We want to add an oval locket to the range, for people who want to carry a small photo on a neck chain they already own. About 10,000 a year. Shut, it should stay within 45 mm top to bottom including whatever it hangs by, 30 mm wide and 8 mm thick, and weigh under 6 g so it doesn't drag on a fine chain. Chains run up to 2 mm thick. It has to lie flat on the chest without nodding forward. Kids and scarves will snag it, so it should take a 25 N pull on the chain, whichever way it comes.

Inside there must be room for an oval picture of 25 x 20 mm, on paper up to 0.25 mm thick. It should stay put, be visible but protected from fingers, and be easy to change at home with nothing more than a pin. I'd like the inside to sparkle, with red behind the picture. The locket should open to at least 160 degrees, with a fingernail and no more than 4 N, and never fall open while someone runs. Count on 2,000 openings. Shut, the seam mustn't catch hair, so 0.1 mm gap at most. It should keep lint out, but needn't be watertight.

It should look like silver, and there can be no nickel in any metal, because it sits on skin all day. It'll be made by a jewellery works. They can justify press tools at this volume, but soldering and fitting stay hand work in jigs, and they don't work solid silver.

# The design

## What a chain, a nail and a thumb do to it

The chain can pull with 25 N along the locket, sideways, or square to its face. A fingernail may use 4 N at the edge opposite the hinge. A thumb will also press the open lid past its stop; I take 3 N at the lip for that.

The picture needs an opening well over 25 x 20 mm, and at least 0.25 mm of depth under its cover. Those set the outline: two shells of 30 x 24.5 mm, each 3.6 mm deep.

## Choices that set the layout

| Question | Chosen | Alternative | Why it loses |
|---|---|---|---|
| Shells | Drawn brass, 0.3 mm | Cast brass, about 0.8 mm | Two shells have about 1,400 mm² of surface: 1,400 x 0.8 x 0.0085 = 9.5 g, against 6 g for everything |
| Hinge | On a long side | Across the top end | Over a 10.8 mm hinge the oval falls back 0.8 mm at the side but 1.5 mm at the end, where the hanger also needs room |
| Catch | Sprung nib | Friction between rim and lid | Friction needs a grip of a few hundredths; the rim's solder gap alone is 0.08 mm |
| Hanger | Ring and folded bail | Ring alone | The chain would run front to back through the ring and turn the locket edge-on |
| Picture cover | Flexible PET | Glass | Glass cannot bow in under a rim, so it needs a frame of its own |

Even 0.4 mm sheet would add 1.2 g and pass the 6 g limit. Nickel silver is ruled out by skin contact. That leaves brass C260 with 5 micrometres of silver, and phosphor bronze where a spring or a stiff pin is needed.

## A hinge outside thin walls

Cutting a seat for the hinge would weaken a 0.3 mm wall, so the axis stands 0.8 mm outside it. Three knuckles of 1.5 mm tube carry a 0.8 mm pin in 0.85 mm bores. The middle one belongs to the body and the outer two to the lid, with 0.04 mm of play a side. A straight tube meets an oval wall only near the middle, so a 0.8 mm plate, the bearer, fills the space under the knuckles on each half.

The bearers are also the stop. Their heels meet at 185 degrees, 1.6 mm from the axis. A 3 N thumb at the lip gives 3 x 25.6 / 1.6 = 48 N there.

The axis lies 0.03 mm above each shell's edge, so the edges meet first at the lip and cannot bind at the hinge. This leaves 0.06 mm at the hinge side.

## A catch made from the rim

A hoop of 0.4 mm spring strip stands inside the body and enters the lid with 0.08 mm of room. Near shut, the lid's edge swings inward by 1.3² / (2 x 25) = 0.03 mm over the rim's height, which leaves about 0.05 mm; some lids will brush the rim. The hinge jig's error has to be worked out before release, and the room set to suit.

Opposite the hinge the hoop ends in a free tongue, 7.5 mm from root to nib. The lid springs it in by 0.3 mm. With a rigid root the stress is 1.5 x 110,000 x 0.4 x 0.3 / 7.5² = 350 MPa, under the 550 MPa the temper allows. A rigid root would also mean about 2.6 N at the nib. The thin wall behind the root gives, so I estimate 1.5 N, to be measured on the first samples.

Both flanks of the nib slope at 30 degrees to the lid's path, since shutting loads the weld as opening does. At 45 degrees, opening would take 1.5 x 1.3 / 0.7 = 2.8 N at a friction of 0.3, but 1.5 x 1.55 / 0.45 = 5.2 N at 0.55, once the wax has worn. At 30 degrees it takes 1.5 x (0.58 + 0.3) / (1 - 0.58 x 0.3) = 1.6 N dipped and 1.5 x (0.58 + 0.55) / (1 - 0.58 x 0.55) = 2.5 N dry.

Such flanks make the nib 1.4 mm tall at its foot, even with a top only 0.1 mm wide. Its seat in the lid ends 1.17 mm from the edge, just within the 1.2 mm of straight wall. Shut, the tongue stays sprung by 0.17 mm and draws the lid down.

The rim rises from 0.8 mm at the hinge to 1.3 mm at the catch, and the tongue's tip stands 1.5 mm high, because the nib's foot reaches 1.4 mm up the strip.

## Hanging flat and upright

The ring is soldered to the body, so opening the lid does not disturb it. It leans 9 degrees, which brings its far side level with the seam: 4.1 x sin 9° = 0.64 mm, from a joint 0.65 mm below the edge. The bail stands square to the ring and is 2.3 mm wide inside for the chain.

For a pull in the ring's plane, annealed brass at 100 MPa gives a plastic moment of 100 x 1³ / 6 = 17 N mm, and the ring collapses at 4 x 17 / 2 = 34 N. Its solder flat of 2.2 mm² sees 11 MPa at 25 N.

The bail's seam is soldered shut. The ring's heat softens the bail, and with an open seam its one whole leg, 0.95 mm beside the pull, would give at 100 x 2.2 x 0.4² / 4 / 0.95 = 9 N. The closed loop bends in four places and holds 4 x 9 = 36 N.

## Red behind the picture

Crinkled red foil is glued to the floor. The window is a shallow dish whose long sides reach 0.33 mm under the rim. About 0.3 mm stays free between the two. A notch at the lower end lets a pin lift the window out.

The lining is 28.1 x 22.6 mm, so a 25 x 20 mm print could shift by about 2 mm. Six dimples in the window fence it in to about 0.3 mm. Each stops 0.05 mm above the wrinkles under it, so the foil has to lie the right way up. A larger print will not lie flat.

## How each piece is made

| Piece | Material | Process | What it asks of the shape |
|---|---|---|---|
| Body, lid | Brass C260 | Draw, restrike, clip; lid also dappled and pierced | Inside corner of two thicknesses; lip and shoulders in the flange's plane |
| Rim | Phosphor bronze | Emboss strip, wrap on a multi-slide | One thickness, an open seam |
| Knuckles | Brass tube | Saw, ream | One tube, one bore |
| Bearers | Brass | Blank | Flat, rounded corners |
| Pin | Phosphor bronze wire | Head, roll a knurl | Lead-in before the knurl |
| Ring | Brass wire | Bend, grind a flat | Gap lies in the joint |
| Bail | Brass | Blank, fold, solder the seam | Ends meet in the back leg |
| Foil | Aluminium 1050 | Blank, emboss, anodise red | Shallow, rounded wrinkles |
| Window | PET | Thermoform, trim | Plain outline, dimples with sloping sides |

Tube, wire, strip and film are bought as stock. The chain is the wearer's own.

## Heat decides the order

1. Close the bail's seam with hard silver solder, which stays solid in the next heat. Link bail and ring. Silver-solder ring, middle knuckle and bearer to the body in one heat, with an easier-flowing grade; do the same with the lid's hinge parts.
2. Set in the rim. Silver solder would anneal it, and soft solder would peel at the tongue's root. One short projection weld therefore holds the root, and tin-silver solder at 240 °C holds the rest. A shim keeps solder off the tongue.
3. Join the halves and drive the pin.
4. Polish, plate whole, and dip in anti-tarnish wax with the lid open.
5. Clean the wax off the body's floor, glue in the foil with the end marked on its back upward, and snap in the window.

## Check against the brief

| Target | Verdict |
|---|---|
| 45 x 30 x 8 mm | Met: about 40 x 26.4 x 7.2 mm, over bail, hinge and lip |
| Under 6 g | Met: about 5 g, of which the shells are 3.6 g |
| 2 mm chain | Met for the chain itself: 2.3 mm inside; larger end caps will not pass. Open: the buyer has yet to say what ends and clasps the wearers' chains have, and the loop must grow if they need it |
| Flat on the chest, not nodding | Met: it hangs from the seam's plane, and foil and window, 0.35 g about 2 mm behind it, shift the balance by 0.35 x 2 / 5 = 0.14 mm, or 0.4 degrees over 19 mm |
| 25 N any way | **Missed**: I estimate that square to the face the ring bends at 9 N; in its own plane the ring holds 34 N, and the bail 36 N |
| Picture 25 x 20 x 0.25 mm | Met: about 25.5 x 20.5 mm between the dimples, about 0.3 mm deep; how well the thickest paper takes the dome is to be tested |
| Picture covered, staying put | Met: the window covers it, and its dimples hold a 25 x 20 mm print to about 0.3 mm; whether paper under 0.15 mm slips beneath them is to be tested |
| Red sparkle | Met: crinkled red foil under a clear window |
| Change it with a pin | Met: notch in the window |
| Open 160 degrees | Met: 185 |
| Open with 4 N | Met, on the tongue's estimated 1.5 N: 1.6 N dipped, and 2.5 N once the wax has worn |
| Stay shut when running | Met: a 10 g jolt on the 2 g lid is about 0.1 N at the lip, where opening takes 1.6 N |
| 2,000 openings | To be tested: even dry the catch takes 2.5 N, below the 2.8 N at which I expect the weld to last some thousands; at the 5.2 N of steeper flanks it might last only hundreds |
| Seam 0.1 mm | To be tested: 0.06 mm as drawn and 0.085 mm with the pin's play, which leaves only 0.015 mm for errors in soldering; if the jig cannot hold that, the axis must come nearer the edges |
| Keep lint out | To be tested: the rim stands at least 0.8 mm up behind the seam, but the catch's slot is open round the nib |
| Silver look, no nickel | Met; the plate will wear in time |

The ring bends before its joint fails, and a ring can be bent back, but 9 N is too little. It must be soldered shut and swing in a short tube on the body, so that a pull square to the face turns it into line; the wall under the tube and the locket's balance have to be worked out. The open stop is soft too: soldering anneals the brass, and I estimate a few degrees of set at 5 N and a bent hinge at 7 N. That is not far above the 3 N I took for a thumb, so the first samples must be tried at 3 N; if they take a set, the bearers need a stiffer footing. The hinge's 0.3 g on one side also tips the oval about 2 degrees sideways. The first samples get peel tests on the weld and 10,000 cycles on the catch, unwaxed.

Dry, the nib's slope of 0.58 barely beats the friction of 0.55, so it may no longer draw the lid down; the seam must be measured unwaxed as well.

I haven't yet drawn the swinging ring into the model below. It answers a missed target, so it holds up the release.

design.py (build123d, millimetres) builds the pieces and their assembly, and ends with product, the parts list, where each made piece names the folder of its shop programs. Its other words: bodies: what moves as one, the first standing still; joins: how the copies of a body hold; joints: a tree, each at 0 in the pose drawn; holds_by: the pair that keeps a setting, or hand, or load; lifted: off the floor for this move; flexible: thin and springy; stops: copies that meet at the end of a range; followers: pushed along until they touch; order: each copy with the way it comes from, and how far; show: about six seconds of the product at work; slack: loose by nature, but captive; in_place: wound, tied or threaded where it sits; limbs: a latch, tab or flap that bends as part of its piece; yearly: how many are made in a year; spec: the ratings, loads, sizes and flows of such a product.

FILE: design.py
"""Oval locket: two drawn shells on a three-knuckle hinge, a rim with a spring catch, a red lining, ring and bail."""
from math import asin, atan2, cos, degrees, hypot, pi, radians, sin, sqrt, tan

from build123d import *

METAL, SPRING_METAL = "brass C260", "phosphor bronze"

# Shells: mouth at z = 0, dome below, long axis along y
LENGTH, WIDTH, SHEET = 30, 24.5, 0.3
DEPTH = 3.6
WALL, CORNER_R = 1.2, 0.9  # the straight wall is tall enough to carry the hinge, the ring and the nib's seat
LIP_WIDTH, LIP_OUT = 2.5, 0.35  # nail lip on the lid
DAPPLE_ROWS, DAPPLE_PITCH, DAPPLE_R, DAPPLE_DEPTH = 4, 2.4, 10, 0.07
DAPPLE_CAP = 12  # degrees: half the angle of each facet on the punch

# Rim: a hoop of spring strip in the body, over which the lid shuts
RIM_SHEET = 0.4
RIM_LOW, RIM_HEIGHT = 0.8, 1.3  # above the ledge: it rises evenly from the hinge, to give the nib room
RIM_FOOT = 0.75  # below the ledge
RIM_GAP = 0.08  # solder in the body, and running room in the lid
RIM_INSET = SHEET + RIM_GAP
RIM_SLOPE = (RIM_HEIGHT - RIM_LOW) / (WIDTH - 2 * RIM_INSET - RIM_SHEET)

# Catch: opposite the hinge the rim ends in a free tongue, whose nib snaps into the lid's wall
TONGUE = 7.5  # from the nib to the root; a shim keeps the solder off it
WELD_LENGTH, WELD_HEIGHT, WELD_Z = 1.5, 0.4, -0.3  # a projection on the rim's foot is welded to the wall, and holds the tongue's root
TONGUE_TIP, RIM_SEAM = 1.1, 0.1  # past the nib, and the gap to the rim's other end
TIP_HEIGHT = 1.5  # only the tongue's tip, which springs clear of the lid's corner, stands this high to carry the nib
NIB_Z, NIB_LENGTH, NIB_TOP = 0.7, 0.6, 0.1  # height above the ledge, and its flat top
NIB_RUN = 1 / tan(radians(30))  # the flanks slope at 30 degrees to the lid's path, so that the lid opens easily without wax too
CATCH = 0.3  # the lid's edge springs the tongue in by this much, with 1.5 N; 1.6 N at the lip opens it, or 2.5 N without wax
CATCH_PRELOAD = 0.17  # what is left of it when shut, and draws the lid onto the ledge
SLOT_LENGTH, SLOT_HEIGHT = 1.8, 0.74  # the nib's seat is pierced behind the lip, since a dimple would not leave the punch
SLOT_Z = NIB_Z - NIB_TOP / 2 - (CATCH - CATCH_PRELOAD) * NIB_RUN + SLOT_HEIGHT / 2

# Hinge: the knuckles lie against the walls, on a bearer on each shell
TUBE_D = 1.5
BORE, PIN_D, PIN_POINT = 0.85, 0.8, 0.15
KNURL_D, KNURL_LENGTH = 0.9, 2  # the pin's last end is knurled, and bites into one of the lid's knuckles
SEAT_GAP = 0.05  # solder under a shell's own knuckles, and running room for the other's; a rod in the jig holds them so
AXIS_UP = 0.03  # above each shell's edge, so that the edges meet at the lip and cannot bind at the hinge
MIDDLE_LENGTH = 3.2
END_PLAY = 0.04  # a side, set by spacers in the jig
HINGE_LENGTH, SLANT = 10.8, 45  # between the slanted ends, on the axis
BEARER_SHEET, BEARER_TIP_R, BODY_BEARER_LENGTH = 0.8, 0.4, 8  # the bearers' heels meet as the open stop
SEAT_R = TUBE_D / 2 + SEAT_GAP
REACH = WIDTH / 2 + SEAT_R  # from the axis to a shell's centre; no seat is cut into the thin walls
KNUCKLE_START = MIDDLE_LENGTH / 2 + END_PLAY
PIN_LENGTH = HINGE_LENGTH - PIN_D * tan(radians(SLANT))  # its ends lie just inside the slanted mouths
SHOULDER_START = KNUCKLE_START + SHEET

# Ring and bail
WIRE_D, RING_R, RING_Z = 1, 2, -0.65
RING_LEAN = 9  # toward the seam, so that the shut locket hangs plumb
RING_FLAT = 0.4  # ground off where the ring is soldered to the wall
RING_GAP = 2  # degrees, buried in the solder
RING_FOOT = RING_R + WIRE_D / 2 - RING_FLAT
BAIL_SHEET, BAIL_WIDE, BAIL_NARROW = 0.4, 5.2, 2.2
EYE_R, LOOP_R, BAIL_SPAN = 0.75, 1.15, 4.8  # inside radii at the ring and at a 2 mm neck chain, and between their centres
BAIL_SEAM, SEAM_AT = 0.04, 0.8  # the seam lies in the back leg, clear of the eye's bend, and is soldered shut before the ring goes through
BAIL_LEAN = asin((LOOP_R - EYE_R) / BAIL_SPAN)

FOIL_SHEET, GLUE = 0.1, 0.02  # the foil is stuck to the floor
CRINKLE_PITCH, CRINKLE_ANGLE, CRINKLE_MARGIN = 1.8, 40, 0.6
GATHERS = 30  # radial, round the foil's edge
CRINKLE_HEIGHT, GATHER_HEIGHT = 0.28, 0.2
LINING_PLAY = 0.15  # the foil and the window's ends clear the rim by this much, and the window's sides the wall
WINDOW_SHEET, WINDOW_SAG = 0.3, 1.4
WINDOW_SEAT = RIM_FOOT + RIM_GAP  # its long sides snap in under the rim, clear of the solder
NOTCH_R = 1.2  # at its lower end, where a pin lifts it out
PICTURE_WIDTH, PICTURE_LENGTH = 20, 25
DIMPLES, DIMPLE_R, DIMPLE_FOOT_R = 6, 0.45, 0.2  # in the window, to fence the picture in
DIMPLE_OUT, DIMPLE_GAP = 0.5, 0.05  # from the picture's edge to their centres, and from their feet to the foil

OPEN, FULL_OPEN = 151, 185
BAIL_SWING, BAIL_DROOP, BAIL_ROLL, BAIL_OUT = 74, 10, 6.5, 1.4
TILT = (180 - OPEN) / 2
SHUT = OPEN + degrees(2 * AXIS_UP / (REACH + WIDTH / 2))
HEEL = (SEAT_R + BEARER_SHEET) * tan(radians(FULL_OPEN - 180) / 2)  # each bearer ends this far short of the axis


def crown_radius():
    """Of the dome, across the oval; it runs tangent into the corner radius."""
    flat, rise = WIDTH / 2 - CORNER_R, DEPTH - WALL
    return (flat**2 + rise**2 - CORNER_R**2) / (2 * (rise - CORNER_R))


def oval(inset=0):
    """Half axes of a shell's outline, inset from its outside."""
    return WIDTH / 2 - inset, LENGTH / 2 - inset


def dome(inset=0, top=0):
    """The solid form of a shell, inset from its outside."""
    crown_r, across = crown_radius(), WIDTH / 2 - inset
    slope = asin((WIDTH / 2 - CORNER_R) / (crown_r - CORNER_R))
    blend = ((crown_r - inset) * sin(slope), crown_r - DEPTH - (crown_r - inset) * cos(slope))
    with BuildPart() as form:
        with BuildSketch(Plane.XZ):
            with BuildLine():
                Polyline((0, inset - DEPTH), (0, top), (across, top), (across, -WALL))
                TangentArc((across, -WALL), blend, tangent=(0, -1))
                TangentArc((0, inset - DEPTH), blend, tangent=(1, 0))
            make_face()
        revolve(axis=Axis.Z)
        scale(by=(1, (LENGTH / 2 - inset) / across, 1), about=(0, 0, 0))
    return form.part


def floor_z(x, y):
    """Height of a shell's floor, inside."""
    across, along = oval(SHEET)
    return crown_radius() - DEPTH - sqrt((crown_radius() - SHEET) ** 2 - x**2 - (y * across / along) ** 2)


def nib(inset=0):
    """The solid form of the nib on the rim, inset from its outside; it starts inside the strip."""
    with BuildPart() as form:
        for down in (0, CATCH + 1.5 * RIM_GAP):
            with BuildSketch(Plane.YZ.offset(WIDTH / 2 - SHEET + CATCH - inset - down)):
                with Locations((0, NIB_Z)):
                    RectangleRounded(NIB_LENGTH + 2 * down, NIB_TOP + 2 * down * NIB_RUN, NIB_TOP / 4 + down)
        loft(ruled=True)
    return form.part


def projection(inset=0):
    """The solid form of the weld projection, inset from its outside; it starts inside the strip and bridges the solder gap."""
    with BuildPart() as form:
        with BuildSketch(Plane.XY.offset(WELD_Z)):
            Ellipse(*oval(SHEET + inset))
            Ellipse(*oval(RIM_INSET + RIM_GAP + inset), mode=Mode.SUBTRACT)
            with Locations((WIDTH / 2, TONGUE + WELD_LENGTH / 2)):
                Rectangle(WIDTH, WELD_LENGTH, mode=Mode.INTERSECT)
        extrude(amount=WELD_HEIGHT / 2, both=True)
    return form.part


def hinge_plan(short):
    """Corners of the wedge between the hinge's slanted ends, in the lid; it ends so far short of the axis."""
    side = [(REACH - x, HINGE_LENGTH / 2 + x * tan(radians(SLANT))) for x in (2 * TUBE_D, short)]
    return [(x, -y) for x, y in side] + side[::-1]


def lid_room(top=0):
    """The inside of the lid, with oval rows of shallow dapples."""
    plain = dome(SHEET, top)
    spots = [(0, 0)]
    for row in range(1, DAPPLE_ROWS + 1):
        turns = [2 * pi * (k + row / 2) / (6 * row) for k in range(6 * row)]
        spots += [(row * DAPPLE_PITCH * cos(t), row * DAPPLE_PITCH * LENGTH / WIDTH * sin(t)) for t in turns]
    floor = plain.faces().sort_by(Axis.Z)[0]
    dapples = []
    for x, y in spots:
        spot, normal = floor.find_intersection_points(Axis((x, y, 0), (0, 0, -1)))[0]
        centre = Plane(spot - normal * (DAPPLE_R - DAPPLE_DEPTH), z_dir=normal)
        dapples.append(Solid.make_sphere(DAPPLE_R, centre, angle1=90 - DAPPLE_CAP))
    return plain.fuse(*dapples)


def make_body():
    with BuildPart() as body:
        add(dome())
        add(dome(SHEET), mode=Mode.SUBTRACT)
    return body.part


def lid_tabs():
    """What is left of the lid's flange: the hinge's shoulders and the nail lip."""
    with BuildSketch() as tabs:
        Polygon(*hinge_plan(TUBE_D / 2), align=None)
        Rectangle(2 * REACH, 2 * SHOULDER_START, mode=Mode.SUBTRACT)
        with Locations((-WIDTH / 2, 0)):
            Ellipse(LIP_OUT, LIP_WIDTH / 2)
    return tabs.sketch


def make_lid():
    with BuildPart() as lid:
        add(dome())
        extrude(lid_tabs(), amount=-SHEET)
        add(lid_room(), mode=Mode.SUBTRACT)
        with BuildSketch(Plane.YZ.offset(-WIDTH / 2)):
            with Locations((0, -SLOT_Z)):
                SlotOverall(SLOT_LENGTH, SLOT_HEIGHT)
        extrude(amount=2 * SHEET, both=True, mode=Mode.SUBTRACT)
    return lid.part


def make_rim():
    with BuildPart() as rim:
        with BuildSketch(Plane.XY.offset(-RIM_FOOT)) as hoop:
            Ellipse(*oval(RIM_INSET))
            Ellipse(*oval(RIM_INSET + RIM_SHEET), mode=Mode.SUBTRACT)
            with Locations((WIDTH / 2, -TONGUE_TIP - RIM_SEAM / 2)):
                Rectangle(WIDTH / 2, RIM_SEAM, mode=Mode.SUBTRACT)
        extrude(amount=DEPTH)
        split(bisect_by=Plane((0, 0, (RIM_LOW + RIM_HEIGHT) / 2), z_dir=(-RIM_SLOPE, 0, 1)), keep=Keep.BOTTOM)
        with BuildPart():
            extrude(hoop.sketch, amount=DEPTH)
            with BuildSketch(Plane.YZ):
                Polygon((-TONGUE_TIP, RIM_LOW), (TONGUE, RIM_LOW), (TONGUE_TIP, TIP_HEIGHT), (-TONGUE_TIP, TIP_HEIGHT), align=None)
            extrude(amount=WIDTH, mode=Mode.INTERSECT)
        add(nib())
        add(nib(RIM_SHEET), mode=Mode.SUBTRACT)
        add(projection())
        add(projection(RIM_SHEET), mode=Mode.SUBTRACT)
    return rim.part


def make_middle_knuckle():
    with BuildPart() as knuckle:
        with BuildSketch(Plane.XZ):
            Circle(TUBE_D / 2)
            Circle(BORE / 2, mode=Mode.SUBTRACT)
        extrude(amount=MIDDLE_LENGTH / 2, both=True)
    return knuckle.part


def make_outer_knuckle():
    with BuildPart() as knuckle:
        with BuildSketch(Plane.XZ.offset(-KNUCKLE_START)):
            Circle(TUBE_D / 2)
            Circle(BORE / 2, mode=Mode.SUBTRACT)
        extrude(amount=-HINGE_LENGTH / 2)
        split(bisect_by=Plane((0, HINGE_LENGTH / 2, 0), z_dir=(sin(radians(SLANT)), cos(radians(SLANT)), 0)), keep=Keep.BOTTOM)
    return knuckle.part


def pin_profile():
    """Radius and place along the pin, from its knurled end to its point."""
    end, knurl = PIN_LENGTH / 2, KNURL_LENGTH - PIN_LENGTH / 2
    return [(0, -end), (KNURL_D / 2, -end), (KNURL_D / 2, knurl), (PIN_D / 2, knurl + PIN_POINT),
            (PIN_D / 2, end - PIN_POINT), (PIN_D / 2 - PIN_POINT, end), (0, end)]


def make_pin():
    with BuildPart() as pin:
        with BuildSketch():
            Polygon(*pin_profile(), align=None)
        revolve(axis=Axis.Y)
    return pin.part


def bearer(plan):
    """A plate under the knuckles, hollowed to lie against a shell's wall."""
    with BuildPart() as plate:
        with BuildSketch(Plane.XY.offset(AXIS_UP - SEAT_R)) as outline:
            Polygon(*plan, align=None)
            Ellipse(*oval(), mode=Mode.SUBTRACT)
            fillet(outline.vertices(), BEARER_TIP_R)
        extrude(amount=-BEARER_SHEET)
    return plate.part


def make_bearer():
    return bearer(hinge_plan(HEEL))


def make_body_bearer():
    heel, half = HEEL - REACH, BODY_BEARER_LENGTH / 2
    return bearer([(heel, half), (heel, -half), (0, -half), (0, half)])


def make_ring():
    with BuildPart() as ring:
        with BuildSketch(Plane.YZ.rotated((0, 0, RING_GAP / 2))):
            with Locations((-RING_R, 0)):
                Circle(WIRE_D / 2)
        revolve(axis=Axis.Z, revolution_arc=360 - RING_GAP)
        split(bisect_by=Plane((0, -RING_FOOT, 0), z_dir=Vector(0, -1, 0).rotate(Axis.X, -RING_LEAN)), keep=Keep.BOTTOM)
    return ring.part


def bail_half_width(y):
    return (BAIL_NARROW + (BAIL_WIDE - BAIL_NARROW) * max(y, 0) / (BAIL_SPAN + LOOP_R + BAIL_SHEET)) / 2


def make_bail():
    """The eye for the ring lies about the origin, and the loop widens along y to the fold."""
    lean = degrees(BAIL_LEAN)
    with BuildPart() as bail:
        with BuildSketch(Plane.YZ):
            with BuildLine():
                eye = CenterArc((0, 0), EYE_R + BAIL_SHEET, 90 + lean, 180 - 2 * lean)
                fold = CenterArc((BAIL_SPAN, 0), LOOP_R + BAIL_SHEET, -90 - lean, 180 + 2 * lean)
                back = Line(eye @ 1, fold @ 0)
                Line(fold @ 1, eye @ 0)
            make_face()
            offset(amount=-BAIL_SHEET, mode=Mode.SUBTRACT)
            with Locations(back @ (SEAM_AT / back.length)):
                Rectangle(BAIL_SEAM, 3 * BAIL_SHEET, rotation=-lean, mode=Mode.SUBTRACT)
        extrude(amount=BAIL_WIDE, both=True)
        with BuildSketch():
            side = [(bail_half_width(y), y) for y in (-BAIL_SPAN, 0, 2 * BAIL_SPAN)]
            Polygon(*side, *[(-x, y) for x, y in side[::-1]], align=None)
        extrude(amount=BAIL_WIDE, both=True, mode=Mode.INTERSECT)
    return bail.part


def foil_oval():
    return oval(RIM_INSET + RIM_SHEET + LINING_PLAY)


def window_oval():
    return oval(SHEET + LINING_PLAY)[0], foil_oval()[1]


def window_dimples():
    """Centre of each dimple, and the heights of its foot, just above the foil, and of its mouth, halfway through the sheet."""
    across, along = window_oval()
    bend_r = (across**2 + WINDOW_SAG**2) / (2 * WINDOW_SAG)
    near = (-DIMPLE_FOOT_R, 0, DIMPLE_FOOT_R)
    dimples = []
    for k in range(DIMPLES):
        turn = 2 * pi * k / DIMPLES
        x, y = (PICTURE_WIDTH / 2 + DIMPLE_OUT) * cos(turn), (PICTURE_LENGTH / 2 + DIMPLE_OUT) * sin(turn)
        foil = max(foil_z(x + i, y + j) for i in near for j in near) + FOIL_SHEET + WINDOW_SEAT
        mouth = bend_r - WINDOW_SAG - WINDOW_SHEET / 2 - sqrt(bend_r**2 - x**2 - (y * across / along) ** 2)
        dimples.append((x, y, foil + DIMPLE_GAP, mouth))
    return dimples


def make_window():
    """A shallow dish with a level edge, and dimples round the picture."""
    across, along = window_oval()
    with BuildPart() as window:
        with BuildSketch(Plane.XZ):
            with BuildLine():
                top = TangentArc((0, -WINDOW_SAG), (across, 0), tangent=(1, 0))
                under = TangentArc((0, -WINDOW_SAG - WINDOW_SHEET), (across, -WINDOW_SHEET), tangent=(1, 0))
                Line(top @ 0, under @ 0)
                Line(top @ 1, under @ 1)
            make_face()
        revolve(axis=Axis.Z)
        scale(by=(1, along / across, 1), about=(0, 0, 0))
        with Locations((0, -along)):
            Cylinder(NOTCH_R, 2 * DEPTH, mode=Mode.SUBTRACT)
        for x, y, foot, mouth in window_dimples():
            with Locations((x, y, (foot + mouth) / 2)):
                Cone(DIMPLE_FOOT_R, DIMPLE_R, mouth - foot)
            with Locations((x, y, (foot + mouth) / 2 + WINDOW_SHEET)):
                Cone(DIMPLE_FOOT_R, DIMPLE_R, mouth - foot, mode=Mode.SUBTRACT)
    return window.part


def foil_z(x, y):
    """Height of the foil's underside: wavering diagonal wrinkles that turn into radial gathers, and die out at the edge."""
    across, along = foil_oval()
    spot = Vector(x, y).rotate(Axis.Z, -CRINKLE_ANGLE) * (2 * pi / CRINKLE_PITCH)
    u, v, out = spot.X, spot.Y, hypot(x / across, y / along)
    wrinkle = CRINKLE_HEIGHT * (1 + sin(v + 1.5 * sin(u / 2 + sin(v / 3)) + 2 * sin(u / 5 - v / 7))) / 2
    gather = GATHER_HEIGHT * (1 + sin(GATHERS * atan2(y, x) + sin(u / 3) + sin(v / 5))) / 2
    swell = 0.65 + 0.35 * sin(2 * u / 3 - v / 3 + 2 * sin(v / 4))
    border = min(max(5 * out - 3, 0), 1)
    fade = min(max((1 - out) * across / CRINKLE_MARGIN - 0.5, 0), 1)
    return floor_z(x, y) + GLUE + (wrinkle + border * (gather - wrinkle)) * swell * fade


def crinkled_face():
    """The foil's underside."""
    across, along = foil_oval()
    step = CRINKLE_PITCH / 4
    xs, ys = ([k * step for k in range(-n, n + 1)] for n in (round(half / step) + 2 for half in (across, along)))
    return Shell.make_loft([Wire([Edge.make_spline([Vector(x, y, foil_z(x, y)) for x in xs], parameters=list(range(len(xs))))]) for y in ys]).face()


def make_foil():
    with BuildPart() as foil:
        extrude(crinkled_face(), amount=FOIL_SHEET, dir=(0, 0, 1))
        with BuildSketch():
            Ellipse(*foil_oval())
        extrude(amount=-DEPTH, mode=Mode.INTERSECT)
    return foil.part


AXIS_Z = crown_radius() - (crown_radius() - DEPTH - AXIS_UP) * cos(radians(TILT)) - REACH * sin(radians(TILT))
BODY_HINGE = Pos(0, 0, AXIS_Z) * Rot(0, -TILT, 0)
LID_HINGE = Pos(0, 0, AXIS_Z) * Rot(0, TILT, 0)
BODY = BODY_HINGE * Pos(REACH, 0, -AXIS_UP)
LID = LID_HINGE * Pos(-REACH, 0, -AXIS_UP)
RING = BODY * Pos(0, LENGTH / 2, RING_Z) * Rot(RING_LEAN, 0, 0) * Pos(0, RING_FOOT, 0)
BAIL = RING * Rot(0, 0, BAIL_SWING) * Pos(0, BAIL_OUT, 0) * Rot(-BAIL_DROOP, -BAIL_ROLL, 0)

if __name__ == "__main__":
    outer_knuckle = make_outer_knuckle()
    assembly = Compound(children=[
        BODY * make_body(),  # Body-1
        BODY * make_rim(),  # Rim-1
        BODY * make_body_bearer(),  # Body bearer-1
        BODY_HINGE * make_middle_knuckle(),  # Middle knuckle-1
        RING * make_ring(),  # Ring-1
        BAIL * make_bail(),  # Bail-1
        LID * make_lid(),  # Lid-1
        LID * make_bearer(),  # Bearer-1
        LID_HINGE * outer_knuckle,  # Outer knuckle-1
        LID_HINGE * Rot(180, 0, 0) * outer_knuckle,  # Outer knuckle-2
        LID_HINGE * make_pin(),  # Pin-1
        BODY * make_foil(),  # Foil-1
        BODY * Pos(0, 0, -WINDOW_SEAT) * make_window(),  # Window-1
    ])

UP = tuple(Plane(BODY).z_dir)
LID_OUT = tuple(Plane(LID).x_dir)
BODY_OUT = tuple(-Plane(BODY).x_dir)
TONGUE_ROOT = (oval(RIM_INSET + RIM_SHEET / 2)[0] * sqrt(1 - (TONGUE / oval(RIM_INSET + RIM_SHEET / 2)[1]) ** 2), TONGUE, 0)
product = {
    "name": "Oval locket",
    "yearly": 10000,
    "pieces": {
        "Body": {"folder": "body", "material": METAL, "finish": "silver"},
        "Lid": {"folder": "lid", "material": METAL, "finish": "silver"},
        "Rim": {"folder": "rim", "material": SPRING_METAL, "finish": "silver"},
        "Middle knuckle": {"folder": "middle_knuckle", "material": METAL, "finish": "silver"},
        "Outer knuckle": {"folder": "outer_knuckle", "material": METAL, "finish": "silver"},
        "Bearer": {"folder": "bearer", "material": METAL, "finish": "silver"},
        "Body bearer": {"folder": "body_bearer", "material": METAL, "finish": "silver"},
        "Pin": {"folder": "pin", "material": SPRING_METAL, "finish": "silver"},
        "Ring": {"folder": "ring", "material": METAL, "finish": "silver"},
        "Bail": {"folder": "bail", "material": METAL, "finish": "silver"},
        "Foil": {"folder": "foil", "material": "aluminium 1050-H14", "finish": "#90000f anodised aluminium"},
        "Window": {"folder": "window", "material": "PET", "finish": "clear", "flexible": True},
    },
    "bodies": {
        "body": ["Body-1"],
        "lid": ["Lid-1", "Bearer-1", "Outer knuckle-1", "Outer knuckle-2", "Pin-1"],
        "bail": ["Bail-1"],
    },

    "joins": [  # hinge and ring: silver solder paste, one heat in a jig for each half
        ["Body bearer-1", "Body-1", "solder"],
        ["Middle knuckle-1", "Body-1", "solder"],
        ["Middle knuckle-1", "Body bearer-1", "solder"],
        ["Ring-1", "Body-1", "solder"],
        ["Bearer-1", "Lid-1", "solder"],
        ["Outer knuckle-1", "Lid-1", "solder"],
        ["Outer knuckle-2", "Lid-1", "solder"],
        ["Outer knuckle-1", "Bearer-1", "solder"],
        ["Outer knuckle-2", "Bearer-1", "solder"],
        ["Rim-1", "Body-1", "weld"],  # afterwards, at the tongue's root: one capacitor-discharge projection weld, with the shim in place
        ["Rim-1", "Body-1", "solder"],  # then the rest, with tin-silver solder at 240 C, which leaves the rim its temper
        ["Pin-1", "Outer knuckle-2", "press"],
        ["Foil-1", "Body-1", "glue"],
        ["Window-1", "Rim-1", "snap"],
    ],
    "joints": [
        {"name": "lid", "type": "hinge", "on": "body", "moves": "lid", "at": [0, 0, AXIS_Z], "axis": [0, 1, 0],
         "range": [OPEN - FULL_OPEN, SHUT], "holds_by": ["Lid-1", "Rim-1"], "lifted": True},
        {"name": "bail", "type": "hinge", "on": "body", "moves": "bail", "at": tuple(RING.position), "axis": tuple(Plane(RING).z_dir), "slack": True},
    ],
    "limbs": [{"name": "tongue", "of": "Rim-1", "box": [[WIDTH / 4, -TONGUE_TIP - RIM_SEAM / 2, -DEPTH], [WIDTH, TONGUE, DEPTH]],
               "at": tuple((BODY * Pos(TONGUE_ROOT)).position), "axis": tuple(-Vector(UP)), "range": [0, 2.6]}],
    "followers": [{"joint": "tongue", "between": ["tongue", "Lid-1"], "toward": -1}],
    "stops": [
        {"joint": "lid", "at": SHUT, "between": ["Lid-1", "Body-1"]},
        {"joint": "lid", "at": OPEN - FULL_OPEN, "between": ["Bearer-1", "Body bearer-1"]},
    ],
    "order": [
        {"put": ["Body-1"]},
        {"put": ["Body bearer-1"], "from": BODY_OUT, "travel": 5},
        {"put": ["Middle knuckle-1"], "from": BODY_OUT, "travel": 5},
        {"group": "hanger", "steps": [{"put": ["Bail-1"]}, {"put": ["Ring-1"], "in_place": "opened"}]},
        {"put": ["@hanger"], "from": [0, 1, 0], "travel": 8},
        {"put": ["Rim-1"], "from": UP, "travel": 5},
        {"group": "lid", "steps": [
            {"put": ["Lid-1"]},
            {"put": ["Bearer-1"], "from": LID_OUT, "travel": 5},
            {"put": ["Outer knuckle-1", "Outer knuckle-2"], "from": LID_OUT, "travel": 5},
        ]},
        {"put": ["@lid"], "from": [-1, 0, 0], "travel": 8},
        {"put": ["Pin-1"], "from": [0, -1, 0], "travel": 22},
        {"put": ["Foil-1"], "from": UP, "travel": 5},
        {"put": ["Window-1"], "from": UP, "travel": 5},
    ],
    "show": [
        {"move": {"bail": -BAIL_SWING}, "seconds": 1},
        {"move": {"lid": SHUT}, "seconds": 2},
        {"move": {"lid": SHUT}, "seconds": 0.5},
        {"move": {"lid": 0}, "seconds": 2},
        {"move": {"bail": 0}, "seconds": 0.8},
    ],
    "spec": {"grams": 4.8, "loads": [  # the pull of the neck chain
        {"on": "Bail-1", "newtons": 25, "way": tuple(Plane(BAIL).y_dir), "at": tuple((BAIL * Pos(0, BAIL_SPAN + LOOP_R, 0)).position)},
    ]},
}
